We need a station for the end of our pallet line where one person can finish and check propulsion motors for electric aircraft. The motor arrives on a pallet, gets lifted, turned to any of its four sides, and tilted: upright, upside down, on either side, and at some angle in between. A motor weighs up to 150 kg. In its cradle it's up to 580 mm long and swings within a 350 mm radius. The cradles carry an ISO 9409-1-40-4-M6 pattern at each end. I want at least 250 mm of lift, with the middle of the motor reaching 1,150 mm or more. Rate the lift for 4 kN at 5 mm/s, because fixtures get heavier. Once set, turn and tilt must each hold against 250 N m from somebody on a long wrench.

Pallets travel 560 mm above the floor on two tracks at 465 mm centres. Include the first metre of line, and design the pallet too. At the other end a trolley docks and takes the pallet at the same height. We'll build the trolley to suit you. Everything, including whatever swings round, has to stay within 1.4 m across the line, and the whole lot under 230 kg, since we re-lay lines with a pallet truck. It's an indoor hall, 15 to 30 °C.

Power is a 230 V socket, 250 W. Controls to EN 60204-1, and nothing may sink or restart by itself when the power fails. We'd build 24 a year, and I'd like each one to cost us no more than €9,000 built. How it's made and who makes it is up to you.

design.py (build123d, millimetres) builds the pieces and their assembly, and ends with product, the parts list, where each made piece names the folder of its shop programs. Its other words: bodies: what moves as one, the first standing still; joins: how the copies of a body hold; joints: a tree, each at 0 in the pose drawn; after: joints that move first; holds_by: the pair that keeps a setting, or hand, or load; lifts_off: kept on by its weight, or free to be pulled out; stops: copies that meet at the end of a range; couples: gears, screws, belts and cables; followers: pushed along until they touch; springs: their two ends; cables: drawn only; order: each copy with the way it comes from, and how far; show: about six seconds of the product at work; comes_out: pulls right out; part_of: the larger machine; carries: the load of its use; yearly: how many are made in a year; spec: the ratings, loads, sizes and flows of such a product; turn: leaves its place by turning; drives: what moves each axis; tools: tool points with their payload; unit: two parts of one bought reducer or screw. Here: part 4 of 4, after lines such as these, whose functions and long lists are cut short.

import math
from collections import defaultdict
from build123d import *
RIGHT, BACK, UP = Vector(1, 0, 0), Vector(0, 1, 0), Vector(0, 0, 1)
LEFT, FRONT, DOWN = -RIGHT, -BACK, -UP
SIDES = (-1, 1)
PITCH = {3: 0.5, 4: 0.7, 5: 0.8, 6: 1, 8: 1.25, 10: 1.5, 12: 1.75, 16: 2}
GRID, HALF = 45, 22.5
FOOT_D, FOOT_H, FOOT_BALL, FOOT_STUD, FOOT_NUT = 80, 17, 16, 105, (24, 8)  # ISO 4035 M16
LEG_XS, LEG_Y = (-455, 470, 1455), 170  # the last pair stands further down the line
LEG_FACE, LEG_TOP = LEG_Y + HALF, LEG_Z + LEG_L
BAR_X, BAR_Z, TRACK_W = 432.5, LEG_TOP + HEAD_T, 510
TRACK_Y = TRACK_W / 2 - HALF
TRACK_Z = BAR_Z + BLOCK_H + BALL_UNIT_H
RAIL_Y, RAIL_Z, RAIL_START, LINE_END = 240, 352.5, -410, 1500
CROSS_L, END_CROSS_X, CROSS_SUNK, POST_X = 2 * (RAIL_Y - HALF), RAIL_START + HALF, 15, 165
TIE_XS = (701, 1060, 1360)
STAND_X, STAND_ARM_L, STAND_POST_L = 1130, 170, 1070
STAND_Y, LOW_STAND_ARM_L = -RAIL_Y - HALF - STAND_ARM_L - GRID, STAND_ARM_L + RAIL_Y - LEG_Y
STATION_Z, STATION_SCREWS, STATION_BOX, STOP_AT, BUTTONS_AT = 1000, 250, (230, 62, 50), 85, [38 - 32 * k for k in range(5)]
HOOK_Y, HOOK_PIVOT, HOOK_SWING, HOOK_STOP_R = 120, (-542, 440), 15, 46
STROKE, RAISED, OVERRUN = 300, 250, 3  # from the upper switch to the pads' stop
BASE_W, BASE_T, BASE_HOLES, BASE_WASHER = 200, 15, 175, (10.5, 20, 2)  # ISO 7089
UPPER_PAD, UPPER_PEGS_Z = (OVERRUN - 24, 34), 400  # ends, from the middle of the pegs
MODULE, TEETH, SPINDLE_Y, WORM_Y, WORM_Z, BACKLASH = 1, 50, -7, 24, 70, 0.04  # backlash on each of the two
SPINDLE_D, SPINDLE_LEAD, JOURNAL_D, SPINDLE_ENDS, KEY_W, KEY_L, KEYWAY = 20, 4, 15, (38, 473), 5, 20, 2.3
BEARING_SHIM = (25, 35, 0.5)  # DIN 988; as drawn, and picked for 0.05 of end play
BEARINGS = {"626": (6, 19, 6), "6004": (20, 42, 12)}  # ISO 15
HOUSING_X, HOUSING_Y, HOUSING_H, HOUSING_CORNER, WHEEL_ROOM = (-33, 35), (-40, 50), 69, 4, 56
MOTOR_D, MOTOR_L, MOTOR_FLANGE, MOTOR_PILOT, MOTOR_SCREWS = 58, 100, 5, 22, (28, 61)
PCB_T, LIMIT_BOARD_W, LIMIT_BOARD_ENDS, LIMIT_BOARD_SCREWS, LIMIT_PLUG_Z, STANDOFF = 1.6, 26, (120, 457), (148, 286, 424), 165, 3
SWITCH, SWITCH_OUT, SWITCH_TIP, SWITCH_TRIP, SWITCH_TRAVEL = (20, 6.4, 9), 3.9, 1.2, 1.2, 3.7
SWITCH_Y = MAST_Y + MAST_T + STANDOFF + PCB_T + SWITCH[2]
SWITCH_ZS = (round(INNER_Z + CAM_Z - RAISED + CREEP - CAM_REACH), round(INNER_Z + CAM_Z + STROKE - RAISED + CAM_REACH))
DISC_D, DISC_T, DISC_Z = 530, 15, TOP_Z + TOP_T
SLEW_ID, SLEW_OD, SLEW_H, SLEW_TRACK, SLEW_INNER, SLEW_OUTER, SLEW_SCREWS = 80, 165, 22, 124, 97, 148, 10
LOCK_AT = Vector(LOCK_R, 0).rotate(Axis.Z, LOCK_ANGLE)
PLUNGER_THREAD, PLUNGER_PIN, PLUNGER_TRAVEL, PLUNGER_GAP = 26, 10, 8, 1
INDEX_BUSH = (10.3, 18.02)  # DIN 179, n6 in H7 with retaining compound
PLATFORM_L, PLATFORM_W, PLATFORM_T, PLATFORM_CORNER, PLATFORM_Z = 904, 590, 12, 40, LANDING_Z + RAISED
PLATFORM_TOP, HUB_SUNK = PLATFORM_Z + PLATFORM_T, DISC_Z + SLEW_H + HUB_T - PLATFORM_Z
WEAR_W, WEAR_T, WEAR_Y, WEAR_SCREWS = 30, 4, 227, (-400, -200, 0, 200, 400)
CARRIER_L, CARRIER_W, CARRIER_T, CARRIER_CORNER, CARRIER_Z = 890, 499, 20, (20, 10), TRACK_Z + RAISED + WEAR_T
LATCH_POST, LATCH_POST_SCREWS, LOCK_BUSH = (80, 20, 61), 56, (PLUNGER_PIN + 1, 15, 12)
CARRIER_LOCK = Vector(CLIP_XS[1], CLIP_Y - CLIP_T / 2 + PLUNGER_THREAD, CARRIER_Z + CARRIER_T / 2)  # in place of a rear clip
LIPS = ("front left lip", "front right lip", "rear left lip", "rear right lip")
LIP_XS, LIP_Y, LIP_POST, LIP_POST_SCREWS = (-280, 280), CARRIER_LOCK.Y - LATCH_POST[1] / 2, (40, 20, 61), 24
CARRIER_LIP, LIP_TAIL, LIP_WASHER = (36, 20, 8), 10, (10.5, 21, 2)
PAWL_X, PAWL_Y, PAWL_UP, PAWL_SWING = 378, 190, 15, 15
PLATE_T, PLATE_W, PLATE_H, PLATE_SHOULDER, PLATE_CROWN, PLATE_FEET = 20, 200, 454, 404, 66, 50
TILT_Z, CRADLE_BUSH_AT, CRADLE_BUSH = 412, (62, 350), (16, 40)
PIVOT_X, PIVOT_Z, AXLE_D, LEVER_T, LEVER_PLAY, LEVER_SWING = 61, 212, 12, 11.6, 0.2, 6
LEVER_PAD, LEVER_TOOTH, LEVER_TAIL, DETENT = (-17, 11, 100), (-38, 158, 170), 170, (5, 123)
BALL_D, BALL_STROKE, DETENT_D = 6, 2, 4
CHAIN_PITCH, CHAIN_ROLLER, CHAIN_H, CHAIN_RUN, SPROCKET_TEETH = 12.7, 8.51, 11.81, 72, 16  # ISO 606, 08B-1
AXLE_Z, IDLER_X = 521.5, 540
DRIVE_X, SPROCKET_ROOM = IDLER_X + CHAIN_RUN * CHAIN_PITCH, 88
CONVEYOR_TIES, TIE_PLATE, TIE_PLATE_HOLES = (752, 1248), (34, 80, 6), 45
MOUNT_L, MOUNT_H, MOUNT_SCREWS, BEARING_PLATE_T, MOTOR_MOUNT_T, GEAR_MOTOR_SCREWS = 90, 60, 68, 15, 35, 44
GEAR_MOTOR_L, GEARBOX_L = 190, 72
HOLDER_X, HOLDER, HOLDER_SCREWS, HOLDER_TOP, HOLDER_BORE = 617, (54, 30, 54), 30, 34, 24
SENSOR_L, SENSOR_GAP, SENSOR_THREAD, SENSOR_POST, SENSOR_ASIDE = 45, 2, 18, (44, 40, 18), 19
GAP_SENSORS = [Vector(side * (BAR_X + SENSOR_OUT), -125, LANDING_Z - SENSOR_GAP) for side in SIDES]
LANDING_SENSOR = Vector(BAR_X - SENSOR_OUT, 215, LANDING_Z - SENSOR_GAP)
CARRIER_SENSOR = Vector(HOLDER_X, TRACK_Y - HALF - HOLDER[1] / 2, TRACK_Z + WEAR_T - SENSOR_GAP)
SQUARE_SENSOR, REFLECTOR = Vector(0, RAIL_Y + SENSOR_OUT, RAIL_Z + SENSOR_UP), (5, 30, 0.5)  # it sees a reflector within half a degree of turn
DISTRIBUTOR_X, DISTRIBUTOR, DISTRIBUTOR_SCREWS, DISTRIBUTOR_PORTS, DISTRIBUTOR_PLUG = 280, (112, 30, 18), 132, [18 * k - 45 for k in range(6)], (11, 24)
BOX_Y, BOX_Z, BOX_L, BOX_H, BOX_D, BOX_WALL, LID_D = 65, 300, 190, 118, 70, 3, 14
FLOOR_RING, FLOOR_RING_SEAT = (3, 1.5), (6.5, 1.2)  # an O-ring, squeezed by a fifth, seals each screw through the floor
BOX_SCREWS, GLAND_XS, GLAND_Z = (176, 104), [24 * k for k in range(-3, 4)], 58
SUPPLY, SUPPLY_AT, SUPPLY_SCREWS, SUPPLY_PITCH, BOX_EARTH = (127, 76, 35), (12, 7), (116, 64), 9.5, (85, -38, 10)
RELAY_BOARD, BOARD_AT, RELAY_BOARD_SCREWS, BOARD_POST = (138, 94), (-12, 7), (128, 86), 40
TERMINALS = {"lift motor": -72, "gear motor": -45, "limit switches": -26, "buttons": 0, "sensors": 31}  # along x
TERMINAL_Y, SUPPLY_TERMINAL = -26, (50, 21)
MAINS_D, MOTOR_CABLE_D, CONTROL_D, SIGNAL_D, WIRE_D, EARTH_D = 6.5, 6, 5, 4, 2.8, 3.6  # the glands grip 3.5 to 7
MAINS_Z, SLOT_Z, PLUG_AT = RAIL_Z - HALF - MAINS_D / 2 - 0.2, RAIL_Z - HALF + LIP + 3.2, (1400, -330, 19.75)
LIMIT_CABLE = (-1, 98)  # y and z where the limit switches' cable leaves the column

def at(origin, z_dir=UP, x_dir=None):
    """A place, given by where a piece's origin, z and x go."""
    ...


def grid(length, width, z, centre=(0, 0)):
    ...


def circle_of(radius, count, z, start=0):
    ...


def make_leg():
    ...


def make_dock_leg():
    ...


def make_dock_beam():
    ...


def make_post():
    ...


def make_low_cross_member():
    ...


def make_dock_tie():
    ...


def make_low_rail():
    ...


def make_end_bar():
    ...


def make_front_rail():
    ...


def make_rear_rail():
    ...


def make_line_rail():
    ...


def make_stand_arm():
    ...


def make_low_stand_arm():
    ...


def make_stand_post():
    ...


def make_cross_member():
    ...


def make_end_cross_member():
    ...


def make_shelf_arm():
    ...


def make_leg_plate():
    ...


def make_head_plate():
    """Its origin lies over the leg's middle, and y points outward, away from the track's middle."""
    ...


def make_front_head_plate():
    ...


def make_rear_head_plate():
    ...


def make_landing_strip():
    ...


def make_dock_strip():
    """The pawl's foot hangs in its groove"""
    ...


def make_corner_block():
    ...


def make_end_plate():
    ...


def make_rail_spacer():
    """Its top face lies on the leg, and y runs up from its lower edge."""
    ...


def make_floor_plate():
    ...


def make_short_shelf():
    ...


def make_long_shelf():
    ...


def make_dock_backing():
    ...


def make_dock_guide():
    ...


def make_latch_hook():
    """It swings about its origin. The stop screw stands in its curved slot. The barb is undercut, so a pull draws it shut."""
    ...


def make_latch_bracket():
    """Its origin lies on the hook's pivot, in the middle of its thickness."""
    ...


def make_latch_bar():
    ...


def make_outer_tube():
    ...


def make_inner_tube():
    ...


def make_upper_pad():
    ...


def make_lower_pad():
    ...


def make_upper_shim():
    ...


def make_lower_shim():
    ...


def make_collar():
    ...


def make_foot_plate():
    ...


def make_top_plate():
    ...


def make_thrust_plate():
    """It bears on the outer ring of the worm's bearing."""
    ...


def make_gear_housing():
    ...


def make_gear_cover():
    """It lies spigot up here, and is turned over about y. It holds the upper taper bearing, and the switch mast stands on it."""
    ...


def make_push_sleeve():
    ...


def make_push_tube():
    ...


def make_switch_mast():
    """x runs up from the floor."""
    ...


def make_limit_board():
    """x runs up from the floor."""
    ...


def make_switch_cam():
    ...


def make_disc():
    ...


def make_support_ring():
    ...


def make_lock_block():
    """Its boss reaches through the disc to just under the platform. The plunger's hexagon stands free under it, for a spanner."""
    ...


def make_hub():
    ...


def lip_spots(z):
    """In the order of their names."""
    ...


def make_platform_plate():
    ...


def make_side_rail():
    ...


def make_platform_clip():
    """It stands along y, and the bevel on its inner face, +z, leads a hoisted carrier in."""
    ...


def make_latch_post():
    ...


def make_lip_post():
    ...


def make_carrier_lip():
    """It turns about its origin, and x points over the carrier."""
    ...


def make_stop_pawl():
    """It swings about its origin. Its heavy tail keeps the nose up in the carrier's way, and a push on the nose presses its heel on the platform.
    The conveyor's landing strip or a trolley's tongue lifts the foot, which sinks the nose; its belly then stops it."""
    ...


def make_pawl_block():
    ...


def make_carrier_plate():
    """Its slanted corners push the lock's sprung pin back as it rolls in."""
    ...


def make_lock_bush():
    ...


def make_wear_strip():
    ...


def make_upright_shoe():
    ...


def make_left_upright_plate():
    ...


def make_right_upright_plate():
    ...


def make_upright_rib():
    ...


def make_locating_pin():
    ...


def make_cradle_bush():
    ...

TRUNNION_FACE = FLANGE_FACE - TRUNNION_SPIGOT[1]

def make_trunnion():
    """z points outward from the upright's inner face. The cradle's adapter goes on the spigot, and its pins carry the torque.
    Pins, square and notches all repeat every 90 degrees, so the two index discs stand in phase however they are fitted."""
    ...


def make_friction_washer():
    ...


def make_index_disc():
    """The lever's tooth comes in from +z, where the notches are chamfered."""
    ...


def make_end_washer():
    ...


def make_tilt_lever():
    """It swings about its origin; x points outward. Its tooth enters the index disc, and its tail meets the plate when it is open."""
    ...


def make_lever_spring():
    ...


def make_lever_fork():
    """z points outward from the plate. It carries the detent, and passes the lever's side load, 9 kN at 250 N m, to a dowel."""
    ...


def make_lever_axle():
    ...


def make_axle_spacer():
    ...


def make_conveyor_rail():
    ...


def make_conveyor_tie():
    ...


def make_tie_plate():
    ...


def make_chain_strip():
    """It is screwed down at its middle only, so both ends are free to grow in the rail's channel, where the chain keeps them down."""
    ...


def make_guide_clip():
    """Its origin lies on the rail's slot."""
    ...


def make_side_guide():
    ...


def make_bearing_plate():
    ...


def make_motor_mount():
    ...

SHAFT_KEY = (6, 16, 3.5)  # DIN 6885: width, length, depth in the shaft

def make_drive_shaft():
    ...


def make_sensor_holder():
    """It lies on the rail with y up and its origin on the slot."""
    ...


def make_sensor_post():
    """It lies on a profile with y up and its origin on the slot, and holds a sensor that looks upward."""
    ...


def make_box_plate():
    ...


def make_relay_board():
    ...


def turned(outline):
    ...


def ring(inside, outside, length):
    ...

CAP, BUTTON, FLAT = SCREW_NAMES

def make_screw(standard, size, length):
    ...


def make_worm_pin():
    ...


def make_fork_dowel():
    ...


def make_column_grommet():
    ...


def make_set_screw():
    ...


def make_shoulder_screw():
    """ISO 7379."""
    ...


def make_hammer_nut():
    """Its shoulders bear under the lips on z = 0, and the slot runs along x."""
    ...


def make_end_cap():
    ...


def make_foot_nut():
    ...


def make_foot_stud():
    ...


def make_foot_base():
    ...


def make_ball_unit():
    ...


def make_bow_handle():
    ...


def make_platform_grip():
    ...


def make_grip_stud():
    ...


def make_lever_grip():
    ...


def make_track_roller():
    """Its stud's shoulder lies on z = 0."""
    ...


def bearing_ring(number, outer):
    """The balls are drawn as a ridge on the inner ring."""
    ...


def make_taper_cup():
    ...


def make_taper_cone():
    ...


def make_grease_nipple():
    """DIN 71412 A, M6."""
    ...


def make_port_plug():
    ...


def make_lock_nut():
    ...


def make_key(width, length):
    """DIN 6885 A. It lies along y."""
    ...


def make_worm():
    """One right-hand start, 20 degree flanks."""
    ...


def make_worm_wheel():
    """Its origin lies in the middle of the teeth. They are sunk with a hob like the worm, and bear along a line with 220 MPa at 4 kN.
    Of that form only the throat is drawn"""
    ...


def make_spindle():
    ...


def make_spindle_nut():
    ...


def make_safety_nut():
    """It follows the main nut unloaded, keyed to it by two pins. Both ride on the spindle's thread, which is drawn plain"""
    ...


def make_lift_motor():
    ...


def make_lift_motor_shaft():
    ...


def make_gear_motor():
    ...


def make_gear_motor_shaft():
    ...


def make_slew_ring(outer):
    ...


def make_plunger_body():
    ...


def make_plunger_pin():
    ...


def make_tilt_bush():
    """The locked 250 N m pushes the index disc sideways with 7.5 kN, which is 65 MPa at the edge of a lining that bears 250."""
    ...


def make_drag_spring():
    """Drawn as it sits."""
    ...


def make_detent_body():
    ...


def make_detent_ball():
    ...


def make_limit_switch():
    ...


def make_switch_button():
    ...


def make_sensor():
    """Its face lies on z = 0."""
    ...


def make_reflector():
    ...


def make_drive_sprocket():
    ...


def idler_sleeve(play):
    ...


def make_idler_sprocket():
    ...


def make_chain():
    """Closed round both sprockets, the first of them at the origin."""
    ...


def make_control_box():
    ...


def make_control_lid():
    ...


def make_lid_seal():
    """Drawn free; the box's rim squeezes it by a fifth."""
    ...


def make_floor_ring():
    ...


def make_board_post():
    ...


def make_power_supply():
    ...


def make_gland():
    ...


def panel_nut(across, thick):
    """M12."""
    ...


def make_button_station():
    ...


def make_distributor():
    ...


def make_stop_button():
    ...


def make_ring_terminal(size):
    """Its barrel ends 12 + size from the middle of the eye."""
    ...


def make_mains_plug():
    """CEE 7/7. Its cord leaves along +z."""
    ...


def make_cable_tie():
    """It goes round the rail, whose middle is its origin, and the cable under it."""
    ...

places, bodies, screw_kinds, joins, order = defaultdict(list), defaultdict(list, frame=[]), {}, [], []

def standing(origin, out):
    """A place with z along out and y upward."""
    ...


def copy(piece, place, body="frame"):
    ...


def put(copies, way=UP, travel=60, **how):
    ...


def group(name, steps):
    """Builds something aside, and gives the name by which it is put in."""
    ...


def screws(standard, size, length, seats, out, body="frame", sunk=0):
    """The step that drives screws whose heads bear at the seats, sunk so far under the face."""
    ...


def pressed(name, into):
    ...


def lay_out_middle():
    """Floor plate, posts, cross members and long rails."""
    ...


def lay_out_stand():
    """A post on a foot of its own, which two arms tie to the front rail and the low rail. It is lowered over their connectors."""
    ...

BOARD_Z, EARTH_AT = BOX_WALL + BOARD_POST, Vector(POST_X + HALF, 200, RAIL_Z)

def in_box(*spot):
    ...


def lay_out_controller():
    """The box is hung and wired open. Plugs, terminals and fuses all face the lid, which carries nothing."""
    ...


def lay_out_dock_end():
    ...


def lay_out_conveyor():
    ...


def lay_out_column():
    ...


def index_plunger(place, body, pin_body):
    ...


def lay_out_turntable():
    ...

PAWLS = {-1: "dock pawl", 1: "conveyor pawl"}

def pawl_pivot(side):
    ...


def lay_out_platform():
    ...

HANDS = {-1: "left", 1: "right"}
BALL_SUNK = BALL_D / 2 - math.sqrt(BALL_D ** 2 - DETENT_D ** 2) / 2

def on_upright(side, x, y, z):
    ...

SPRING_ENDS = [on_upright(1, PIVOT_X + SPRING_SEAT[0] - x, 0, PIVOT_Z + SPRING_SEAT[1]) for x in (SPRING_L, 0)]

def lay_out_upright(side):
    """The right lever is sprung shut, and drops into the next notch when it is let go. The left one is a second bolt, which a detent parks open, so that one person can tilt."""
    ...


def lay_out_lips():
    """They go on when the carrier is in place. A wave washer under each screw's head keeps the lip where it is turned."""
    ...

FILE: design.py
def lay_out_carrier():
    steps = put(copy("Carrier plate", Pos(0, 0, CARRIER_Z), "carrier")) + put([copy("Wear strip", at((0, side * WEAR_Y, CARRIER_Z), DOWN), "carrier") for side in SIDES], DOWN, 10)
    steps += screws(FLAT, 4, 12, [(x, side * WEAR_Y, CARRIER_Z - WEAR_T) for x in WEAR_SCREWS for side in SIDES], DOWN, "carrier")
    for side in SIDES:
        bush = copy("Lock bush", at((side * CARRIER_LOCK.X, side * (CARRIER_W / 2 - LOCK_BUSH[2]), CARRIER_LOCK.Z), BACK * side), "carrier")
        steps += put(pressed(bush, "Carrier plate-1"), BACK * side, 15)
    steps += lay_out_upright(-1) + lay_out_upright(1)
    return put(group("carrier", steps)) + put(index_plunger(at(CARRIER_LOCK, BACK), "platform", "carrier lock"), BACK, 40) + lay_out_lips()


def lay_out():
    steps = lay_out_middle() + lay_out_controller() + lay_out_dock_end() + lay_out_conveyor() + lay_out_stand()
    steps += lay_out_column() + lay_out_turntable() + lay_out_platform() + lay_out_carrier()
    ties = [copy("Cable tie", standing((x, -RAIL_Y, RAIL_Z), RIGHT)) for x in TIE_XS]
    joins.extend([tie, "Line rail-1", "tie"] for tie in ties)
    order.extend(steps + put(copy("Mains plug", at(PLUG_AT, LEFT)), FRONT) + [{"put": ties, "in_place": "tied"}])


def placed(name, piece):
    return [place * piece for place in places[name]]


lay_out()

if __name__ == "__main__":
    assembly = Compound(children=[
        *placed("Floor plate", make_floor_plate()),  # Floor plate
        *placed("Post", make_post()),  # Post
        *placed("Cross member", make_cross_member()),  # Cross member
        *placed("Front rail", make_front_rail()),  # Front rail
        *placed("Rear rail", make_rear_rail()),  # Rear rail
        *placed("End cross member", make_end_cross_member()),  # End cross member
        *placed("Shelf arm", make_shelf_arm()),  # Shelf arm
        *placed("End cap", make_end_cap()),  # End cap
        *placed("Hammer nut", make_hammer_nut()),  # Hammer nut
        *placed("Short shelf", make_short_shelf()),  # Short shelf
        *placed("Long shelf", make_long_shelf()),  # Long shelf
        *placed("Line rail", make_line_rail()),  # Line rail
        *placed("Rail spacer", make_rail_spacer()),  # Rail spacer
        *placed("Sensor distributor", make_distributor()),  # Sensor distributor
        *placed("Square sensor", make_sensor()),  # Square sensor
        *placed("Stand arm", make_stand_arm()),  # Stand arm
        *placed("Stand post", make_stand_post()),  # Stand post
        *placed("Button station", make_button_station()),  # Button station
        *placed("Stop button", make_stop_button()),  # Stop button
        *placed("Control lid", make_control_lid()),  # Control lid
        *placed("Lid seal", make_lid_seal()),  # Lid seal
        *placed("Floor O-ring", make_floor_ring()),  # Floor O-ring
        *placed("Relay board", make_relay_board()),  # Relay board
        *placed("Board post", make_board_post()),  # Board post
        *placed("Box plate", make_box_plate()),  # Box plate
        *placed("Control box", make_control_box()),  # Control box
        *placed("Power supply", make_power_supply()),  # Power supply
        *placed("Cable gland", make_gland()),  # Cable gland
        *placed("Gland nut", panel_nut(15, 2.8)),  # Gland nut
        *placed("Earth terminal", make_ring_terminal(8)),  # Earth terminal
        *placed("Box earth terminal", make_ring_terminal(4)),  # Box earth terminal
        *placed("Leg", make_leg()),  # Leg
        *placed("Low cross member", make_low_cross_member()),  # Low cross member
        *placed("Dock tie", make_dock_tie()),  # Dock tie
        *placed("Dock leg", make_dock_leg()),  # Dock leg
        *placed("Dock beam", make_dock_beam()),  # Dock beam
        *placed("Dock backing", make_dock_backing()),  # Dock backing
        *placed("Dock guide", make_dock_guide()),  # Dock guide
        *placed("Leg plate", make_leg_plate()),  # Leg plate
        *placed("Foot stud", make_foot_stud()),  # Foot stud
        *placed("Foot base", make_foot_base()),  # Foot base
        *placed("Foot nut", make_foot_nut()),  # Foot nut
        *placed("Head plate", make_head_plate()),  # Head plate
        *placed("End bar", make_end_bar()),  # End bar
        *placed("Landing strip", make_landing_strip()),  # Landing strip
        *placed("Dock strip", make_dock_strip()),  # Dock strip
        *placed("Corner block", make_corner_block()),  # Corner block
        *placed("Ball unit", make_ball_unit()),  # Ball unit
        *placed("End plate", make_end_plate()),  # End plate
        *placed("Sensor post", make_sensor_post()),  # Sensor post
        *placed("Sensor", make_sensor()),  # Sensor
        *placed("Gap sensor", make_sensor()),  # Gap sensor
        *placed("Sensor nut", panel_nut(14, 2)),  # Sensor nut
        *placed("Latch hook", make_latch_hook()),  # Latch hook
        *placed("Latch bar", make_latch_bar()),  # Latch bar
        *placed("Bow handle", make_bow_handle()),  # Bow handle
        *placed("Latch bracket", make_latch_bracket()),  # Latch bracket
        *placed("Shoulder screw", make_shoulder_screw()),  # Shoulder screw
        *placed("Low rail", make_low_rail()),  # Low rail
        *placed("Low stand arm", make_low_stand_arm()),  # Low stand arm
        *placed("Front head plate", make_front_head_plate()),  # Front head plate
        *placed("Rear head plate", make_rear_head_plate()),  # Rear head plate
        *placed("Drive shaft", make_drive_shaft()),  # Drive shaft
        *placed("Bearing plate", make_bearing_plate()),  # Bearing plate
        *placed("Bearing 6004 inner ring", bearing_ring("6004", False)),  # Bearing 6004 inner ring
        *placed("Bearing 6004 outer ring", bearing_ring("6004", True)),  # Bearing 6004 outer ring
        *placed("Sprocket key", make_key(*SHAFT_KEY[:2])),  # Sprocket key
        *placed("Conveyor rail", make_conveyor_rail()),  # Conveyor rail
        *placed("Chain strip", make_chain_strip()),  # Chain strip
        *placed("Idler sleeve", turned(idler_sleeve(0))),  # Idler sleeve
        *placed("Idler sprocket", make_idler_sprocket()),  # Idler sprocket
        *placed("Drive sprocket", make_drive_sprocket()),  # Drive sprocket
        *placed("Guide clip", make_guide_clip()),  # Guide clip
        *placed("Side guide", make_side_guide()),  # Side guide
        *placed("Motor mount", make_motor_mount()),  # Motor mount
        *placed("Gear motor", make_gear_motor()),  # Gear motor
        *placed("Gear motor shaft", make_gear_motor_shaft()),  # Gear motor shaft
        *placed("Set screw", make_set_screw()),  # Set screw
        *placed("Conveyor tie", make_conveyor_tie()),  # Conveyor tie
        *placed("Tie plate", make_tie_plate()),  # Tie plate
        *placed("Chain", make_chain()),  # Chain
        *placed("Sensor holder", make_sensor_holder()),  # Sensor holder
        *placed("Inner tube", make_inner_tube()),  # Inner tube
        *placed("Lower pad", make_lower_pad()),  # Lower pad
        *placed("Lower shim", make_lower_shim()),  # Lower shim
        *placed("Switch cam", make_switch_cam()),  # Switch cam
        *placed("Outer tube", make_outer_tube()),  # Outer tube
        *placed("Column grommet", make_column_grommet()),  # Column grommet
        *placed("Upper pad", make_upper_pad()),  # Upper pad
        *placed("Upper shim", make_upper_shim()),  # Upper shim
        *placed("Port plug", make_port_plug()),  # Port plug
        *placed("Collar", make_collar()),  # Collar
        *placed("Foot plate", make_foot_plate()),  # Foot plate
        *placed("Foot washer", ring(*BASE_WASHER)),  # Foot washer
        *placed("Spindle", make_spindle()),  # Spindle
        *placed("Spindle nut", make_spindle_nut()),  # Spindle nut
        *placed("Safety nut", make_safety_nut()),  # Safety nut
        *placed("Gear cover", make_gear_cover()),  # Gear cover
        *placed("Bearing shim", ring(*BEARING_SHIM)),  # Bearing shim
        *placed("Wheel key", make_key(KEY_W, KEY_L)),  # Wheel key
        *placed("Worm wheel", make_worm_wheel()),  # Worm wheel
        *placed("Taper cone", make_taper_cone()),  # Taper cone
        *placed("Taper cup", make_taper_cup()),  # Taper cup
        *placed("Lock nut", make_lock_nut()),  # Lock nut
        *placed("Worm", make_worm()),  # Worm
        *placed("Lift motor", make_lift_motor()),  # Lift motor
        *placed("Lift motor shaft", make_lift_motor_shaft()),  # Lift motor shaft
        *placed("Worm pin", make_worm_pin()),  # Worm pin
        *placed("Gear housing", make_gear_housing()),  # Gear housing
        *placed("Grease nipple", make_grease_nipple()),  # Grease nipple
        *placed("Bearing 626 inner ring", bearing_ring("626", False)),  # Bearing 626 inner ring
        *placed("Bearing 626 outer ring", bearing_ring("626", True)),  # Bearing 626 outer ring
        *placed("Thrust plate", make_thrust_plate()),  # Thrust plate
        *placed("Push tube", make_push_tube()),  # Push tube
        *placed("Push sleeve", make_push_sleeve()),  # Push sleeve
        *placed("Switch mast", make_switch_mast()),  # Switch mast
        *placed("Limit board", make_limit_board()),  # Limit board
        *placed("Limit switch", make_limit_switch()),  # Limit switch
        *placed("Switch button", make_switch_button()),  # Switch button
        *placed("Board spacer", ring(3.2, 6, STANDOFF)),  # Board spacer
        *placed("Top plate", make_top_plate()),  # Top plate
        *placed("Slewing outer ring", make_slew_ring(True)),  # Slewing outer ring
        *placed("Slewing inner ring", make_slew_ring(False)),  # Slewing inner ring
        *placed("Disc", make_disc()),  # Disc
        *placed("Support ring", make_support_ring()),  # Support ring
        *placed("Lock block", make_lock_block()),  # Lock block
        *placed("Plunger body", make_plunger_body()),  # Plunger body
        *placed("Plunger pin", make_plunger_pin()),  # Plunger pin
        *placed("Hub", make_hub()),  # Hub
        *placed("Platform plate", make_platform_plate()),  # Platform plate
        *placed("Index bush", ring(*INDEX_BUSH, PLATFORM_T)),  # Index bush
        *placed("Side rail", make_side_rail()),  # Side rail
        *placed("Track roller", make_track_roller()),  # Track roller
        *placed("Platform clip", make_platform_clip()),  # Platform clip
        *placed("Grip stud", make_grip_stud()),  # Grip stud
        *placed("Platform grip", make_platform_grip()),  # Platform grip
        *placed("Latch post", make_latch_post()),  # Latch post
        *placed("Lip post", make_lip_post()),  # Lip post
        *placed("Carrier lip", make_carrier_lip()),  # Carrier lip
        *placed("Lip washer", ring(*LIP_WASHER)),  # Lip washer
        *placed("Pawl block", make_pawl_block()),  # Pawl block
        *placed("Stop pawl", make_stop_pawl()),  # Stop pawl
        *placed("Reflector", make_reflector()),  # Reflector
        *placed("Carrier plate", make_carrier_plate()),  # Carrier plate
        *placed("Wear strip", make_wear_strip()),  # Wear strip
        *placed("Lock bush", make_lock_bush()),  # Lock bush
        *placed("Left upright plate", make_left_upright_plate()),  # Left upright plate
        *placed("Cradle bush", make_cradle_bush()),  # Cradle bush
        *placed("Tilt bush", make_tilt_bush()),  # Tilt bush
        *placed("Friction washer", make_friction_washer()),  # Friction washer
        *placed("Drag spring", make_drag_spring()),  # Drag spring
        *placed("Trunnion", make_trunnion()),  # Trunnion
        *placed("Index disc", make_index_disc()),  # Index disc
        *placed("End washer", make_end_washer()),  # End washer
        *placed("Fork dowel", make_fork_dowel()),  # Fork dowel
        *placed("Lever fork", make_lever_fork()),  # Lever fork
        *placed("Tilt lever", make_tilt_lever()),  # Tilt lever
        *placed("Lever spring", make_lever_spring()),  # Lever spring
        *placed("Lever grip", make_lever_grip()),  # Lever grip
        *placed("Lever axle", make_lever_axle()),  # Lever axle
        *placed("Axle spacer", make_axle_spacer()),  # Axle spacer
        *placed("Detent body", make_detent_body()),  # Detent body
        *placed("Detent ball", make_detent_ball()),  # Detent ball
        *placed("Upright rib", make_upright_rib()),  # Upright rib
        *placed("Upright shoe", make_upright_shoe()),  # Upright shoe
        *placed("Locating pin", make_locating_pin()),  # Locating pin
        *placed("Right upright plate", make_right_upright_plate()),  # Right upright plate
        *placed("Cable tie", make_cable_tie()),  # Cable tie
        *placed("Mains plug", make_mains_plug()),  # Mains plug
        *placed("Button screw M4x12", make_screw(BUTTON, 4, 12)),  # Button screw M4x12
        *placed("Button screw M6x25", make_screw(BUTTON, 6, 25)),  # Button screw M6x25
        *placed("Button screw M6x40", make_screw(BUTTON, 6, 40)),  # Button screw M6x40
        *placed("Button screw M8x12", make_screw(BUTTON, 8, 12)),  # Button screw M8x12
        *placed("Button screw M8x16", make_screw(BUTTON, 8, 16)),  # Button screw M8x16
        *placed("Button screw M8x20", make_screw(BUTTON, 8, 20)),  # Button screw M8x20
        *placed("Button screw M8x25", make_screw(BUTTON, 8, 25)),  # Button screw M8x25
        *placed("Button screw M8x40", make_screw(BUTTON, 8, 40)),  # Button screw M8x40
        *placed("Cap screw M10x20", make_screw(CAP, 10, 20)),  # Cap screw M10x20
        *placed("Cap screw M10x35", make_screw(CAP, 10, 35)),  # Cap screw M10x35
        *placed("Cap screw M3x10", make_screw(CAP, 3, 10)),  # Cap screw M3x10
        *placed("Cap screw M3x8", make_screw(CAP, 3, 8)),  # Cap screw M3x8
        *placed("Cap screw M4x12", make_screw(CAP, 4, 12)),  # Cap screw M4x12
        *placed("Cap screw M4x8", make_screw(CAP, 4, 8)),  # Cap screw M4x8
        *placed("Cap screw M5x16", make_screw(CAP, 5, 16)),  # Cap screw M5x16
        *placed("Cap screw M5x20", make_screw(CAP, 5, 20)),  # Cap screw M5x20
        *placed("Cap screw M5x25", make_screw(CAP, 5, 25)),  # Cap screw M5x25
        *placed("Cap screw M5x30", make_screw(CAP, 5, 30)),  # Cap screw M5x30
        *placed("Cap screw M5x35", make_screw(CAP, 5, 35)),  # Cap screw M5x35
        *placed("Cap screw M6x16", make_screw(CAP, 6, 16)),  # Cap screw M6x16
        *placed("Cap screw M6x20", make_screw(CAP, 6, 20)),  # Cap screw M6x20
        *placed("Cap screw M6x25", make_screw(CAP, 6, 25)),  # Cap screw M6x25
        *placed("Cap screw M6x30", make_screw(CAP, 6, 30)),  # Cap screw M6x30
        *placed("Cap screw M8x20", make_screw(CAP, 8, 20)),  # Cap screw M8x20
        *placed("Cap screw M8x22", make_screw(CAP, 8, 22)),  # Cap screw M8x22
        *placed("Cap screw M8x25", make_screw(CAP, 8, 25)),  # Cap screw M8x25
        *placed("Cap screw M8x30", make_screw(CAP, 8, 30)),  # Cap screw M8x30
        *placed("Cap screw M8x35", make_screw(CAP, 8, 35)),  # Cap screw M8x35
        *placed("Cap screw M8x40", make_screw(CAP, 8, 40)),  # Cap screw M8x40
        *placed("Cap screw M8x50", make_screw(CAP, 8, 50)),  # Cap screw M8x50
        *placed("Cap screw M8x55", make_screw(CAP, 8, 55)),  # Cap screw M8x55
        *placed("Countersunk screw M3x10", make_screw(FLAT, 3, 10)),  # Countersunk screw M3x10
        *placed("Countersunk screw M3x12", make_screw(FLAT, 3, 12)),  # Countersunk screw M3x12
        *placed("Countersunk screw M4x10", make_screw(FLAT, 4, 10)),  # Countersunk screw M4x10
        *placed("Countersunk screw M4x12", make_screw(FLAT, 4, 12)),  # Countersunk screw M4x12
        *placed("Countersunk screw M4x25", make_screw(FLAT, 4, 25)),  # Countersunk screw M4x25
        *placed("Countersunk screw M5x16", make_screw(FLAT, 5, 16)),  # Countersunk screw M5x16
        *placed("Countersunk screw M5x30", make_screw(FLAT, 5, 30)),  # Countersunk screw M5x30
        *placed("Countersunk screw M6x16", make_screw(FLAT, 6, 16)),  # Countersunk screw M6x16
        *placed("Countersunk screw M6x25", make_screw(FLAT, 6, 25)),  # Countersunk screw M6x25
        *placed("Countersunk screw M8x20", make_screw(FLAT, 8, 20)),  # Countersunk screw M8x20
        *placed("Countersunk screw M8x25", make_screw(FLAT, 8, 25)),  # Countersunk screw M8x25
        *placed("Countersunk screw M8x30", make_screw(FLAT, 8, 30)),  # Countersunk screw M8x30
        *placed("Countersunk screw M8x40", make_screw(FLAT, 8, 40)),  # Countersunk screw M8x40
    ])

AL, EXTRUDED, POM, MILD, C45, ALLOY = "aluminium 6061-T6", "aluminium 6063-T6", "acetal (POM)", "mild steel S235", "steel C45", "alloy steel 42CrMo4"
ANODISED, BRIGHT, BLACK, BLACK_PLASTIC, BLACKENED, ZINC = "#c3c9d0 anodised", "aluminium", "black anodised", "black plastic", "blackened steel", "zinc steel"
MADE = {
    (EXTRUDED, ANODISED): ["Leg", "Dock leg", "Dock beam", "Post", "Low cross member", "Dock tie", "Low rail", "End bar", "Front rail", "Rear rail", "Line rail", "Cross member",
                           "End cross member", "Shelf arm", "Conveyor rail", "Conveyor tie", "Inner tube", "Side guide", "Stand arm", "Low stand arm", "Stand post"],
    (AL, ANODISED): ["Leg plate", "Head plate", "Front head plate", "Rear head plate", "End plate", "Rail spacer", "Dock backing", "Latch bar", "Tie plate", "Guide clip",
                     "Bearing plate", "Motor mount", "Box plate", "Outer tube"],
    (AL, BRIGHT): ["Gear housing", "Gear cover", "Switch mast", "Disc", "Hub", "Platform plate", "Side rail", "Platform clip", "Latch post", "Lip post", "Carrier plate", "Upright shoe",
                   "Left upright plate", "Right upright plate", "Upright rib", "Lever fork", "Axle spacer"],
    (AL, BLACK): ["Landing strip", "Dock strip", "Corner block", "Dock guide", "Foot plate", "Top plate", "Sensor post"],
    (AL, "#7c817f anodised"): ["Sensor holder"],
    (POM, BLACK_PLASTIC): ["Short shelf", "Long shelf", "Collar", "Support ring", "Chain strip", "Friction washer"],
    (POM, "white plastic"): ["Upper pad", "Lower pad", "Switch cam"],
    (MILD, ZINC): ["Floor plate", "Latch bracket", "Lock block", "Push tube", "Push sleeve", "Pawl block", "Carrier lip"],
    ("wear steel 450 HB", ZINC): ["Tilt lever"],
    (C45, ZINC): ["Latch hook", "Stop pawl", "Wear strip", "Cradle bush", "Lever axle"],
    (C45, "steel"): ["Drive shaft"],
    (C45, BLACKENED): ["Locating pin", "End washer", "Thrust plate"],
    (ALLOY, BLACKENED): ["Trunnion", "Index disc", "Lock bush"],
    ("stainless steel 304", "stainless steel"): ["Upper shim", "Lower shim"],
    ("spring steel", "steel"): ["Lever spring"],
    ("FR4", "green plastic"): ["Limit board", "Relay board"],
}


def thread(male, d, start, end, pitch=None):
    return {"male": male, "d": d, "pitch": pitch or PITCH[d], "from": start, "to": end}


def bought(name, material, finish, grams, *threads):
    return {"bought": name, "material": material, "finish": finish, "grams": grams, **({"threads": threads} if threads else {})}


FOOT = "levelling foot M16 x 85, base 80, 800 kg"
LEAD_SCREW = "lead screw Tr 20 x 4 with machined ends, bronze flange nut and safety nut, self-locking"
LIFT_MOTOR = "permanent-magnet dc motor 24 V 150 W, 3750 rpm, 0.38 N m, 7.8 A"
GEAR_MOTOR = "dc motor with planetary gearbox, frame 56, 24 V 4.4 A, 30 rpm, 20 N m"
SLEW = "bolted crossed roller bearing 80 x 165 x 22, static 50.9 kN"
PLUNGER = "index plunger M16x1.5, pin 10, travel 8, no rest position"
DETENT_UNIT = "sprung ball plunger M10, 19 long, ball 6, 20 to 40 N"
MICROSWITCH = "sealed long-stroke microswitch 20 x 6.4 x 9, 24 V 0.1 A, 1.5 N, switches at 1.2 of 3.7 mm, board pins"
IDLER = "idler sprocket 08B-1, 16 teeth, on a ball bearing"
GRIP = "tapered grip 17 x 70 with M8 stud"
STATION = "control station 24 V with emergency stop (2 NC), reset (2 NO) and up, down, in and out push buttons"
TAPER_BEARING = "taper roller bearing 30202, 15 x 35 x 11.75"
BOUGHT = {
    "Hammer nut": bought("hammer nut for profile 45, slot 10, M8, steel", "mild steel", ZINC, 6.6, thread(False, 8, (0, 0, 2.5), (0, 0, -6))),
    "End cap": bought("end cap for profile 45 x 45", "pa6", BLACK_PLASTIC, 7),
    "Foot stud": bought(FOOT, "zinc steel", ZINC, 150, thread(True, 16, (0, 0, FOOT_H + 18), (0, 0, FOOT_STUD))),
    "Foot base": bought(FOOT, "pa6", BLACK_PLASTIC, 45),
    "Foot nut": {"bought": "ISO4035 M16", "finish": ZINC},
    "Ball unit": bought("ball transfer unit 22 mm, body 36, 130 kg", "steel", ZINC, 150),
    "Lip washer": bought("wave spring washer 10.5 x 21 x 1, 2 high as fitted", "spring steel", "steel", 2),
    "Column grommet": bought("grommet for a 7 mm hole in a 4 mm wall, bore 4.2", "rubber", "black rubber", 0.4),
    "Bow handle": bought("bow handle, holes 132, M8", "pa6", BLACK_PLASTIC, 70),
    "Shoulder screw": bought("shoulder screw ISO 7379 10 x 10, M8", "steel", BLACKENED, 20.4, thread(True, 8, (0, 0, 0), (0, 0, -13))),
    **{piece: bought(f"{kind}, PNP 100 mA, 24 V, lead with M8 plug", "brass", BLACK_PLASTIC, 30, thread(True, 12, (0, 0, 0), (0, 0, -SENSOR_L), 1)) for piece, kind in (
        ("Sensor", "inductive proximity sensor M12, flush, 4 mm on all metals"), ("Gap sensor", "photoelectric sensor M12, 80 mm, with background suppression"),
        ("Square sensor", "polarised retro-reflective laser sensor M12, class 1, 1 m"))},
    "Reflector": bought("self-adhesive reflective foil strip 5 x 30", "acrylic", "white plastic", 0.09),
    "Sensor distributor": bought("passive sensor distributor 24 V, five M8 sockets and one for the trunk, with plugs", "pa6", BLACK_PLASTIC, 110),
    "Foot washer": {"bought": "ISO7089 M10", "finish": ZINC},
    "Port plug": bought("blind grommet for a 20 mm hole in a 4 mm wall", "rubber", "grey rubber", 1.4),
    "Grease nipple": bought("grease nipple M6, DIN 71412 A, straight", "zinc steel", ZINC, 3.1, thread(True, 6, (0, 0, -5.5), (0, 0, 0))),
    "Worm": bought("worm, module 1, one start, for 31 mm centres, case-hardened and ground, with machined ends", "hardened steel", "ground steel", 35),
    "Worm wheel": bought("throated worm wheel, module 1, 50 teeth, for 31 mm centres, CuSn12, 12 N m, bore 15 with keyway", "bronze", "bronze", 200),
    "Bearing shim": bought("shim ring 25 x 35 x 0.5, steel, DIN 988", "steel", "steel", 1.85),
    "Tilt bush": bought("wrapped composite bush 40 x 44 x 20", "mild steel strip with sintered bronze and PTFE lining", "tin-plated steel", 40),
    "Drag spring": bought("disc spring 40 x 20.4 x 1 to DIN 2093, 2.3 high when free, 760 N as fitted", "spring steel 51CrV4", BLACKENED, 7.3),
    "Sensor nut": bought("thin panel nut M12x1, hexagon 14, 2 thick", "brass", "nickel", 1.1, thread(False, 12, (0, 0, 0), (0, 0, 2), 1)),
    "Spindle": bought(LEAD_SCREW, "steel C45", "steel", 870, thread(True, 15, (0, 0, SPINDLE_ENDS[0]), (0, 0, 48), 1)),
    "Spindle nut": bought(LEAD_SCREW, "bronze", "bronze", 225),
    "Safety nut": bought(LEAD_SCREW, "bronze", "bronze", 50),
    "Lock nut": bought("self-locking bearing nut M15x1", "steel", "steel", 10, thread(False, 15, (0, 0, 0), (0, 0, 5), 1)),
    "Taper cup": bought(TAPER_BEARING, "bearing steel", "ground steel", 16),
    "Taper cone": bought(TAPER_BEARING, "bearing steel", "ground steel", 34),
    "Wheel key": bought("parallel key DIN 6885 A 5 x 5 x 20", "steel C45", "steel", 4),
    "Sprocket key": bought("parallel key DIN 6885 A 6 x 6 x 16", "steel C45", "steel", 4),
    "Fork dowel": {"bought": "ISO2338 10x24"},
    "Worm pin": bought("spring pin ISO 8752, 3 x 12", "spring steel", BLACKENED, 0.4),
    "Set screw": {"bought": "ISO4026 M6x6"},
    "Lift motor": bought(LIFT_MOTOR, "steel", "black paint", 800),
    "Lift motor shaft": bought(LIFT_MOTOR, "steel", "steel", 350),
    "Gear motor": bought(GEAR_MOTOR, "steel", ZINC, 2300, *[thread(False, 5, p, p + DOWN * 10) for p in circle_of(GEAR_MOTOR_SCREWS / 2, 4, 0, 45)]),
    "Gear motor shaft": bought(GEAR_MOTOR, "steel", "steel", 35),
    "Slewing outer ring": bought(SLEW, "bearing steel", "ground steel", 1479),
    "Slewing inner ring": bought(SLEW, "bearing steel", "ground steel", 1121, *[thread(False, 5, p, p + DOWN * SLEW_H) for p in circle_of(SLEW_INNER / 2, SLEW_SCREWS, SLEW_H)]),
    "Plunger body": bought(PLUNGER, "zinc steel", ZINC, 38, thread(True, 16, (0, 0, -1), (0, 0, -PLUNGER_THREAD), 1.5)),
    "Plunger pin": bought(PLUNGER, "steel pin, blackened, with a pa6 knob", "black", 38),
    "Index bush": bought("drill bush DIN 179 10.3 x 18 x 12, hardened", "hardened steel", "ground steel", 16),
    "Detent body": bought(DETENT_UNIT, "mild steel", BLACKENED, 9, thread(True, 10, (0, 0, -19), (0, 0, 0))),
    "Detent ball": bought(DETENT_UNIT, "hardened steel", "hardened steel", 1),
    "Limit switch": bought(MICROSWITCH, "pbt", BLACK_PLASTIC, 0.7),
    "Switch button": bought(MICROSWITCH, "acetal", "red plastic", 0.1),
    "Board spacer": bought("nylon spacer sleeve 6 x 3.2 x 3", "pa6", "white plastic", 0.1),
    "Track roller": bought("steel track roller 30 x 12 on a ball bearing, M8 stud, 130 kg", "steel", "ground steel", 60, thread(True, 8, (0, 0, 0), (0, 0, -12))),
    "Grip stud": bought(GRIP, "steel", ZINC, 20, thread(True, 8, (0, 0, 0), (0, 0, -11))),
    "Platform grip": bought(GRIP, "pa6", BLACK_PLASTIC, 14),
    "Lever grip": bought("tapered grip 21 x 100 with M6 stud", "pa6", BLACK_PLASTIC, 40, thread(True, 6, (0, 0, 0), (0, 0, -12))),
    "Idler sleeve": bought(IDLER, "bearing steel", "steel", 35),
    "Idler sprocket": bought(IDLER, "steel C45", "steel", 170),
    "Drive sprocket": bought("sprocket 08B-1, 16 teeth, bore 20, keyway 6", "steel C45", "steel", 240),
    "Chain": bought("roller chain 08B-1, simplex, 160 pitches, closed with a rivet link", "steel", "steel", 1422),  # a spring clip would not pass the channel
    "Power supply": bought("enclosed power supply 230 V to 24 V 250 W, 17 A for 10 s, cooled through its base, with input fuse, 127 x 76 x 35", "aluminium", "aluminium", 480,
                           *[thread(False, 3, p, Vector(p) + UP * 7) for p in grid(*SUPPLY_SCREWS, 0)]),
    "Control box": bought("die-cast aluminium enclosure 190 x 118 x 70, IP54, supplied drilled", "aluminium", "black paint", 590, thread(False, 4, BOX_EARTH, Vector(BOX_EARTH) + DOWN * 8.5),
                          *[thread(False, 5, p, Vector(p) + UP * 14) for p in grid(*BOX_SCREWS, 0)], *[thread(False, 4, p, Vector(p) + DOWN * 13) for p in grid(*BOX_SCREWS, BOX_D)]),
    "Control lid": bought("die-cast aluminium lid 190 x 118 x 14 for that enclosure", "aluminium", "black paint", 240),
    "Lid seal": bought("silicone seal for that enclosure's lid", "silicone", "black rubber", 1.7),
    "Floor O-ring": {"bought": "ORING {}x{}".format(*FLOOR_RING), "finish": "black rubber"},
    "Board post": bought("hexagon standoff M3 x 40, female-female, 5.5 across flats, brass", "brass", "brass", 8.16,
                         thread(False, 3, (0, 0, 0), (0, 0, 8)), thread(False, 3, (0, 0, BOARD_POST), (0, 0, BOARD_POST - 8))),
    "Cable gland": {"bought": "GLAND M12", "finish": BLACK_PLASTIC},
    "Gland nut": bought("gland lock nut M12x1.5, 15 across flats", "brass", "nickel", 2, thread(False, 12, (0, 0, 0), (0, 0, 2.8), 1.5)),
    "Button station": bought(STATION, "pc", "grey plastic", 520),
    "Stop button": bought(STATION, "pc", "red plastic", 30),
    "Earth terminal": bought("ring terminal M8, 2.5 mm2", "copper", ZINC, 3),
    "Box earth terminal": bought("ring terminal M4, 1.5 mm2", "copper", ZINC, 1.2),
    "Cable tie": bought("cable tie 4.8 x 250", "pa6", BLACK_PLASTIC, 2),
    "Mains plug": bought("moulded mains plug with earth contacts, 230 V 16 A", "pvc", BLACK_PLASTIC, 45),
    **{f"Bearing {number} {part} ring": bought("sealed ball bearing {}-2RS, {} x {} x {}".format(number, *BEARINGS[number]), "bearing steel", "ground steel", grams * share)
       for number, grams in (("626", 8), ("6004", 69)) for part, share in (("inner", 0.4), ("outer", 0.6))},
    **{piece: {"bought": f"{standard} M{size}x{length}", "finish": ZINC} for piece, (standard, size, length) in screw_kinds.items()},
}


def cable(d, *corners, bend=0, finish="black rubber"):
    """Straight runs from corner to corner, with a bend that begins so far before each."""
    spots = [Vector(corner) for corner in corners]
    runs = [b - a for a, b in zip(spots, spots[1:])]
    through = [(spots[0], runs[0])]
    for k, (before, after) in enumerate(zip(runs, runs[1:]), 1):
        back = min(bend or 4 * d, before.length * (0.95 if k == 1 else 0.49), after.length * (0.95 if k == len(runs) - 1 else 0.49))
        through += [(spots[k] - before.normalized() * back, before), (spots[k] + after.normalized() * back, after)]
    return {"d": d, "finish": finish, "through": [["frame", spot, way.normalized()] for spot, way in through + [(spots[-1], runs[-1])]]}


def from_gland(k, drop):
    return [in_box(GLAND_XS[k], -BOX_H / 2 - 22 - drop, GLAND_Z)]

def from_board(name, drop):
    """From a plug on the relay board, out through its gland."""
    k = list(TERMINALS).index(name)
    return [in_box(TERMINALS[name], TERMINAL_Y, GLAND_Z), in_box(GLAND_XS[k], -44, GLAND_Z), *from_gland(k, drop)]


def on_supply(k, z=BOX_WALL + 22):
    """Over a terminal of the power supply: live, neutral, earth, then two each of 0 V and 24 V."""
    return in_box(SUPPLY_AT[0] + SUPPLY[0] / 2 - 8, SUPPLY_AT[1] + SUPPLY_PITCH * (k - 3), z)


def from_port(k, z=SLOT_Z - 30):
    """From a plug of the sensor distributor, down behind the rear rail."""
    plug = Vector(DISTRIBUTOR_X + DISTRIBUTOR_PORTS[k], RAIL_Y + HALF + DISTRIBUTOR[2] + DISTRIBUTOR_PLUG[1], RAIL_Z)
    return [plug, plug + BACK * 20, (plug.X, plug.Y + 20, z)]


def along_rear_rail(start, end, y=RAIL_Y, z=SLOT_Z):
    """Up into the slot under the rear rail, along it, and out again."""
    way = math.copysign(40, end - start)
    return [(start, y, SLOT_Z - 30), (start + way, y, z), (end - way, y, z), (end, y, SLOT_Z - 30)]


def sensor_cable(port, face, *way, z=SLOT_Z - 30):
    return cable(SIGNAL_D, *from_port(port), *way, (face.X, face.Y, z), face + DOWN * (SENSOR_L + 20), finish="light grey plastic")


# Supply: 230 V 2.5 A comes by the plug and the mains lead (3 x 0.75 mm2) to the power supply, which has its own input fuse.
# Its earth terminal bonds the box by a wire of 1.5 mm2 and the frame by one of 2.5 mm2; the hammer nut under the ring terminal bites through the anodising.
# 24 V, 10.4 A and 17 A for 10 s, goes by the red and black wires (1.5 mm2) to the relay board. That clears each of its slow fuses: control 0.5 A, lift 8 A, chains 5 A.
# 5 V 30 mA for the board's controller comes from a regulator behind the control fuse, which also feeds buttons, switches, sensors and coils.
# Stop button: two contacts in the button cable (9 x 0.14 mm2). Each drops one of the force-guided relays K1 and K2, which lie in series before both drives.
# The relays hold themselves, so after a stop or a loss of mains they stay off until reset is pressed, and reset starts nothing.
# Lift motor, 7.8 A and 12 A to start: reversing relays K3 and K4 (16 A) and transistor Q1 (47 A), which ramps it, by the motor cable (2 x 1.5 mm2).
# The board's controller must run one drive at a time and hold the lift to 180 W from the 24 V supply, so that the socket gives 226 W at most. Its software is still to be written.
# A resistor keeps each motor's braking current under 16 A. At rest, spindle and worm lock themselves.
# Gear motor, 4.4 A and 5.5 A to start: K5, K6 and Q2, by its cable (2 x 0.75 mm2), either way. A drive that draws more than this is cut off, the lift downward at 3 A.
# Up, down, in and out buttons: each pulls its own reversing relay, so nothing runs unless it is held. The line's own controller is left out
# Limit switches: by the limit cable (4 x 0.25 mm2). The upper one ends the stroke. The lower one slows the lift to 1 mm/s for the last 3 mm, until the landing unloads the motor.
# Sensors: each by its lead (3 x 0.25 mm2) to the distributor, and on by the trunk (7 x 0.25 mm2).
# The lift does not leave the landing while a gap sensor sees the carrier over an end of the platform, and does not sink unless the square sensor sees a reflector.
# The chains stop an incoming carrier over the carrier sensor unless the landing sensor sees the platform.
MOTOR_END, STATION_UNDER = HOUSING_X[1] + MOTOR_L, Vector(STAND_X + HALF + CONTROL_D / 2, STAND_Y - GRID - 8, STATION_Z - STATION_BOX[0] / 2)
GEAR_MOTOR_END = Vector(DRIVE_X, TRACK_Y + HALF + MOTOR_MOUNT_T + GEAR_MOTOR_L, AXLE_Z)
TIE_SLOT = Vector(CONVEYOR_TIES[1] + SLOT_Z - RAIL_Z, 0, BAR_Z + HALF)  # where the button cable crosses the conveyor
EARTH_BARREL, EARTH_Y = Vector(BOX_EARTH) + (0, 16, 2), SUPPLY_AT[1] - SUPPLY_PITCH
cables = [
    cable(MAINS_D, on_supply(0.4), in_box(GLAND_XS[6], SUPPLY_AT[1] - 2.6 * SUPPLY_PITCH, GLAND_Z), *from_gland(6, 38), (440, -70, 232), (545, -135, 270), (TIE_XS[0] - 45, -RAIL_Y, MAINS_Z),
          (TIE_XS[0] + 80, -RAIL_Y, MAINS_Z), (900, -RAIL_Y, MAINS_Z - 16), (TIE_XS[1] - 45, -RAIL_Y, MAINS_Z), (TIE_XS[2] + 90, -RAIL_Y, MAINS_Z), (TIE_XS[2] + 90, -260, 200),
          (1250, PLUG_AT[1], 110), (1250, *PLUG_AT[1:]), Vector(PLUG_AT) + LEFT * 62, bend=40),
    cable(EARTH_D, on_supply(2), on_supply(2, GLAND_Z), in_box(GLAND_XS[5], -36, GLAND_Z), *from_gland(5, 16), EARTH_AT + (2, 0, -150), EARTH_AT + (2, 0, -20), finish="green rubber"),
    cable(WIRE_D, on_supply(2), on_supply(2, BOARD_Z), in_box(EARTH_BARREL.X, EARTH_Y, BOARD_Z), in_box(EARTH_BARREL.X, EARTH_Y, EARTH_BARREL.Z), in_box(*EARTH_BARREL), finish="green rubber"),
    *[cable(WIRE_D, on_supply(k), on_supply(k, GLAND_Z), in_box(SUPPLY_TERMINAL[0], SUPPLY_TERMINAL[1] + 2.5 * side, GLAND_Z), finish=colour)
      for k, side, colour in ((4, -1, "black rubber"), (5, 1, "red rubber"))],
    cable(MOTOR_CABLE_D, *from_board("lift motor", 70), (205, 66, 112), (125, 66, 112), (92, 20, 122), (84, 5, 180), (118, -22, 200), (140, -62, 130), (130, -62, WORM_Z),
          (MOTOR_END - 10, WORM_Y - MOTOR_D / 2, WORM_Z), bend=30),
    cable(SIGNAL_D, *from_board("limit switches", 76), (205, 73, 110), (120, 73, 110), (86, 24, 124), (78, 5, 182), (112, -26, 206), (129, -54, 140), (120, -20, 108), (92, *LIMIT_CABLE),
          (44, *LIMIT_CABLE), (44, LIMIT_CABLE[0], LIMIT_PLUG_Z), (36, SWITCH_Y - 6, LIMIT_PLUG_Z), (12, SWITCH_Y - 6, LIMIT_PLUG_Z), bend=19),
    cable(CONTROL_D, *from_board("gear motor", 48), (330, RAIL_Y - 10, 201), *along_rear_rail(355, 1360, RAIL_Y + 2.5), GEAR_MOTOR_END + (0, 40, -150), GEAR_MOTOR_END + BACK * 40, GEAR_MOTOR_END),
    cable(CONTROL_D, *from_board("buttons", 22), (345, RAIL_Y - 20, 207), *along_rear_rail(370, TIE_SLOT.X - GRID, RAIL_Y - 2.5), (TIE_SLOT.X - HALF, LEG_Y, SLOT_Z - 30),
          *[TIE_SLOT + (dx, y, 0) for dx, y in ((-HALF, LEG_Y), (0, LEG_Y - GRID), (0, GRID - LEG_Y), (-HALF, -LEG_Y))], (STATION_UNDER.X, -LEG_Y, SLOT_Z - 30),
          (STATION_UNDER.X, STATION_UNDER.Y, SLOT_Z - 30), STATION_UNDER),
    cable(CONTROL_D, *from_board("sensors", 44), *from_port(0, 240)[::-1]),
    sensor_cable(1, SQUARE_SENSOR, *along_rear_rail(225, 40, RAIL_Y + 2.5), z=SLOT_Z - 36),
    sensor_cable(2, GAP_SENSORS[0], *along_rear_rail(245, -375, RAIL_Y - 2.5)[:-1], (END_CROSS_X + 12, RAIL_Y - 2.5, SLOT_Z - 13), (END_CROSS_X, RAIL_Y - 30, SLOT_Z - 13),
                 (END_CROSS_X, 165, SLOT_Z), (END_CROSS_X, -50, SLOT_Z), (END_CROSS_X, GAP_SENSORS[0].Y, SLOT_Z - 30)),
    sensor_cable(3, GAP_SENSORS[1], (400, LEG_Y - 30, SLOT_Z - 30), (BAR_X, LEG_Y - 30, SLOT_Z), (BAR_X, LEG_Y - 30, LEG_TOP), (BAR_X, -50, LEG_TOP), z=LEG_TOP - 25),
    sensor_cable(4, LANDING_SENSOR, (LANDING_SENSOR.X - 10, LANDING_SENSOR.Y - 25, SLOT_Z - 44), z=LEG_TOP - 25),
    sensor_cable(5, CARRIER_SENSOR, *along_rear_rail(400, HOLDER_X - 40, z=SLOT_Z - 5)),
]

LOWERED, WORM_AXIS, FREE = {"lift": -RAISED}, (0, WORM_Y, WORM_Z), PLUNGER_TRAVEL
BALL_IN = BALL_STROKE - BALL_SUNK - LEVER_PLAY / 2
TRANSFER, TO_TROLLEY, CHAIN_TURN = 1000, 400, 360 / (SPROCKET_TEETH * CHAIN_PITCH)  # degrees a millimetre

product = {
    "name": "Lift, turn and tilt assembly station",
    "yearly": 24,
    "part_of": "pallet conveyor line",
    "pieces": {**{name: {"folder": name.lower().replace(" ", "_"), "material": material, "finish": finish} for (material, finish), names in MADE.items() for name in names}, **BOUGHT},
    "bodies": bodies,
    "joins": joins,
    "joints": [
        {"name": "lift", "type": "slide", "on": "frame", "moves": "lift", "at": (0, 0, UPPER_PEGS_Z), "axis": UP, "range": (-RAISED, STROKE + OVERRUN - RAISED)},
        {"name": "spindle", "type": "hinge", "on": "frame", "moves": "spindle", "at": (0, SPINDLE_Y, WORM_Z), "axis": UP},
        {"name": "worm", "type": "hinge", "on": "frame", "moves": "worm", "at": WORM_AXIS, "axis": RIGHT},
        *[{"name": name, "type": "slide", "on": "frame", "moves": name, "at": (0, SWITCH_Y, z), "axis": FRONT, "range": (0, SWITCH_TRAVEL)} for z, name in zip(SWITCH_ZS, ("lower switch", "upper switch"))],
        {"name": "turn lock", "type": "slide", "on": "lift", "moves": "turn lock", "at": LOCK_AT + UP * DISC_Z, "axis": DOWN, "range": (0, FREE)},
        {"name": "turn", "type": "hinge", "on": "lift", "moves": "platform", "at": (0, 0, DISC_Z + SLEW_H / 2), "axis": UP, "after": {"turn lock": FREE}},
        {"name": "carrier lock", "type": "slide", "on": "platform", "moves": "carrier lock", "at": CARRIER_LOCK, "axis": BACK, "range": (0, FREE)},
        # The carrier rolls out under the lips; only the hoist needs them turned aside
        *[{"name": name, "type": "hinge", "on": "platform", "moves": name, "at": spot, "axis": UP} for name, spot in zip(LIPS, lip_spots(PLATFORM_TOP + LIP_POST[2]))],
        # Landing opens the pawl at the conveyor's end; the one at the dock is opened by the tongue of a trolley, which is left out
        *[{"name": name, "type": "hinge", "on": "platform", "moves": name, "at": pawl_pivot(side), "axis": FRONT * side, "range": (0, PAWL_SWING)} for side, name in PAWLS.items()],
        {"name": "transfer", "type": "slide", "on": "platform", "moves": "carrier", "at": (0, 0, TRACK_Z + RAISED), "axis": RIGHT, "range": (-TO_TROLLEY, TRANSFER),
         "after": {**LOWERED, "carrier lock": FREE, "dock pawl": PAWL_SWING, **dict.fromkeys(LIPS, 90)}, "comes_out": True, "lifts_off": True},
        # In use the workpiece's cradle joins the two trunnions into one axis. None is fitted, so each has its own hinge
        *[joint for side, hand in HANDS.items() for joint in (
            {"name": f"{hand} lever", "type": "hinge", "on": "carrier", "moves": f"{hand} lever", "at": on_upright(side, PIVOT_X, 0, PIVOT_Z), "axis": BACK * side,
             "range": (0, LEVER_SWING), **({"holds_by": ["Detent ball-1", "Tilt lever-1"]} if side < 0 else {})},
            {"name": f"{hand} tilt", "type": "hinge", "on": "carrier", "moves": f"{hand} trunnion", "at": on_upright(side, PLATE_T / 2, 0, TILT_Z), "axis": RIGHT,
             "after": {f"{hand} lever": LEVER_SWING}})],
        {"name": "left detent", "type": "slide", "on": "carrier", "moves": "left detent", "at": on_upright(-1, PIVOT_X + DETENT[0], LEVER_T / 2, PIVOT_Z + DETENT[1]),
         "axis": FRONT, "range": (-BALL_IN, BALL_STROKE - BALL_IN + 0.1)},
        {"name": "latch", "type": "hinge", "on": "frame", "moves": "latch", "at": (HOOK_PIVOT[0], 0, HOOK_PIVOT[1]), "axis": BACK, "range": (0, HOOK_SWING), "holds_by": "hand"},
        {"name": "chains", "type": "hinge", "on": "frame", "moves": "chain shaft", "at": (DRIVE_X, 0, AXLE_Z), "axis": BACK},
        *[{"name": name, "type": "hinge", "on": "frame", "moves": name, "at": (IDLER_X, side * TRACK_Y, AXLE_Z), "axis": BACK} for side, name in zip(SIDES, ("front idler", "rear idler"))],
    ],
    "stops": [
        {"joint": "lift", "at": -RAISED, "between": ["Platform plate-1", "Landing strip-1"]},
        {"joint": "lift", "at": STROKE + OVERRUN - RAISED, "between": ["Lower pad-1", "Upper pad-1"]},
        *[{"joint": f"{hand} lever", "at": angle, "between": [f"Tilt lever-{k}", other]} for k, hand in enumerate(HANDS.values(), 1)
          for angle, other in ((0, f"Lever fork-{k}"), (LEVER_SWING, f"{hand.title()} upright plate-1"))],
        *[{"joint": "latch", "at": angle, "between": ["Latch hook-1", "Cap screw M6x20-1"]} for angle in (0, HOOK_SWING)],
        *[{"joint": name, "at": angle, "between": [f"Stop pawl-{k}", "Platform plate-1"]} for k, name in enumerate(PAWLS.values(), 1) for angle in (0, PAWL_SWING)],
    ],
    "springs": [{"copy": "Lever spring-1", "from": ["carrier", SPRING_ENDS[0]], "to": ["right lever", SPRING_ENDS[1]]}],
    "couples": [
        {"follows": "spindle", "drive": "lift", "ratio": -360 / SPINDLE_LEAD, "between": ["Spindle-1", "Spindle nut-1"], "unit": True},
        {"follows": "worm", "drive": "spindle", "ratio": TEETH, "between": ["Worm-1", "Worm wheel-1"]},
        *[{"follows": name, "drive": "chains", "between": [f"Idler sprocket-{k}", f"Drive sprocket-{k}"], "belt": f"Chain-{k}"} for k, name in enumerate(("front idler", "rear idler"), 1)],
    ],
    "followers": [
        *[{"joint": name, "between": [f"Switch button-{k}", "Switch cam-1"], "toward": -1} for k, name in enumerate(("lower switch", "upper switch"), 1)],
        {"joint": "left detent", "between": ["Detent ball-1", "Tilt lever-1"], "toward": -1},
        {"joint": "conveyor pawl", "between": ["Stop pawl-2", "Landing strip-1"], "toward": -1},
    ],
    "drives": [
        {"joint": "lift", "by": ["Lift motor-1", "Lift motor shaft-1"], "rated": 4000, "peak": 4800, "speed": 5, "brake": True},  # spindle and worm both lock themselves
        {"joint": "chains", "by": ["Gear motor-1", "Gear motor shaft-1"], "rated": 20, "peak": 25, "speed": 180},
    ],
    "tools": [{"on": f"Trunnion-{k}", "at": on_upright(side, TRUNNION_FACE, 0, TILT_Z), "payload_kg": 75} for k, side in enumerate(SIDES, 1)],
    "carries": [{"on": ["Trunnion-1", "Trunnion-2"], "newtons": 1500}],
    "cables": cables,
    "order": order,
    "show": [
        {"move": {"turn lock": FREE, "left lever": LEVER_SWING, "right lever": LEVER_SWING}, "seconds": 0.3},
        {"move": {"turn": 180, "left tilt": 90, "right tilt": 90}, "seconds": 1.1},
        {"move": {"turn": 360, "left tilt": 180, "right tilt": 180}, "seconds": 1.1},
        {"move": {"turn lock": 0, "left lever": 0, "right lever": 0}, "seconds": 0.3},
        {"move": LOWERED, "seconds": 1.3},
        {"move": {"carrier lock": FREE}, "seconds": 0.3},
        {"move": {"transfer": TRANSFER, "chains": TRANSFER * CHAIN_TURN}, "seconds": 1.8},
    ],
    "spec": {"grams": 203000, "volts": 230, "watts": 250,
             "loads": [{"joint": "turn", "newton_metres": 250}, *[{"joint": f"{hand} tilt", "newton_metres": 250} for hand in HANDS.values()]]},
}
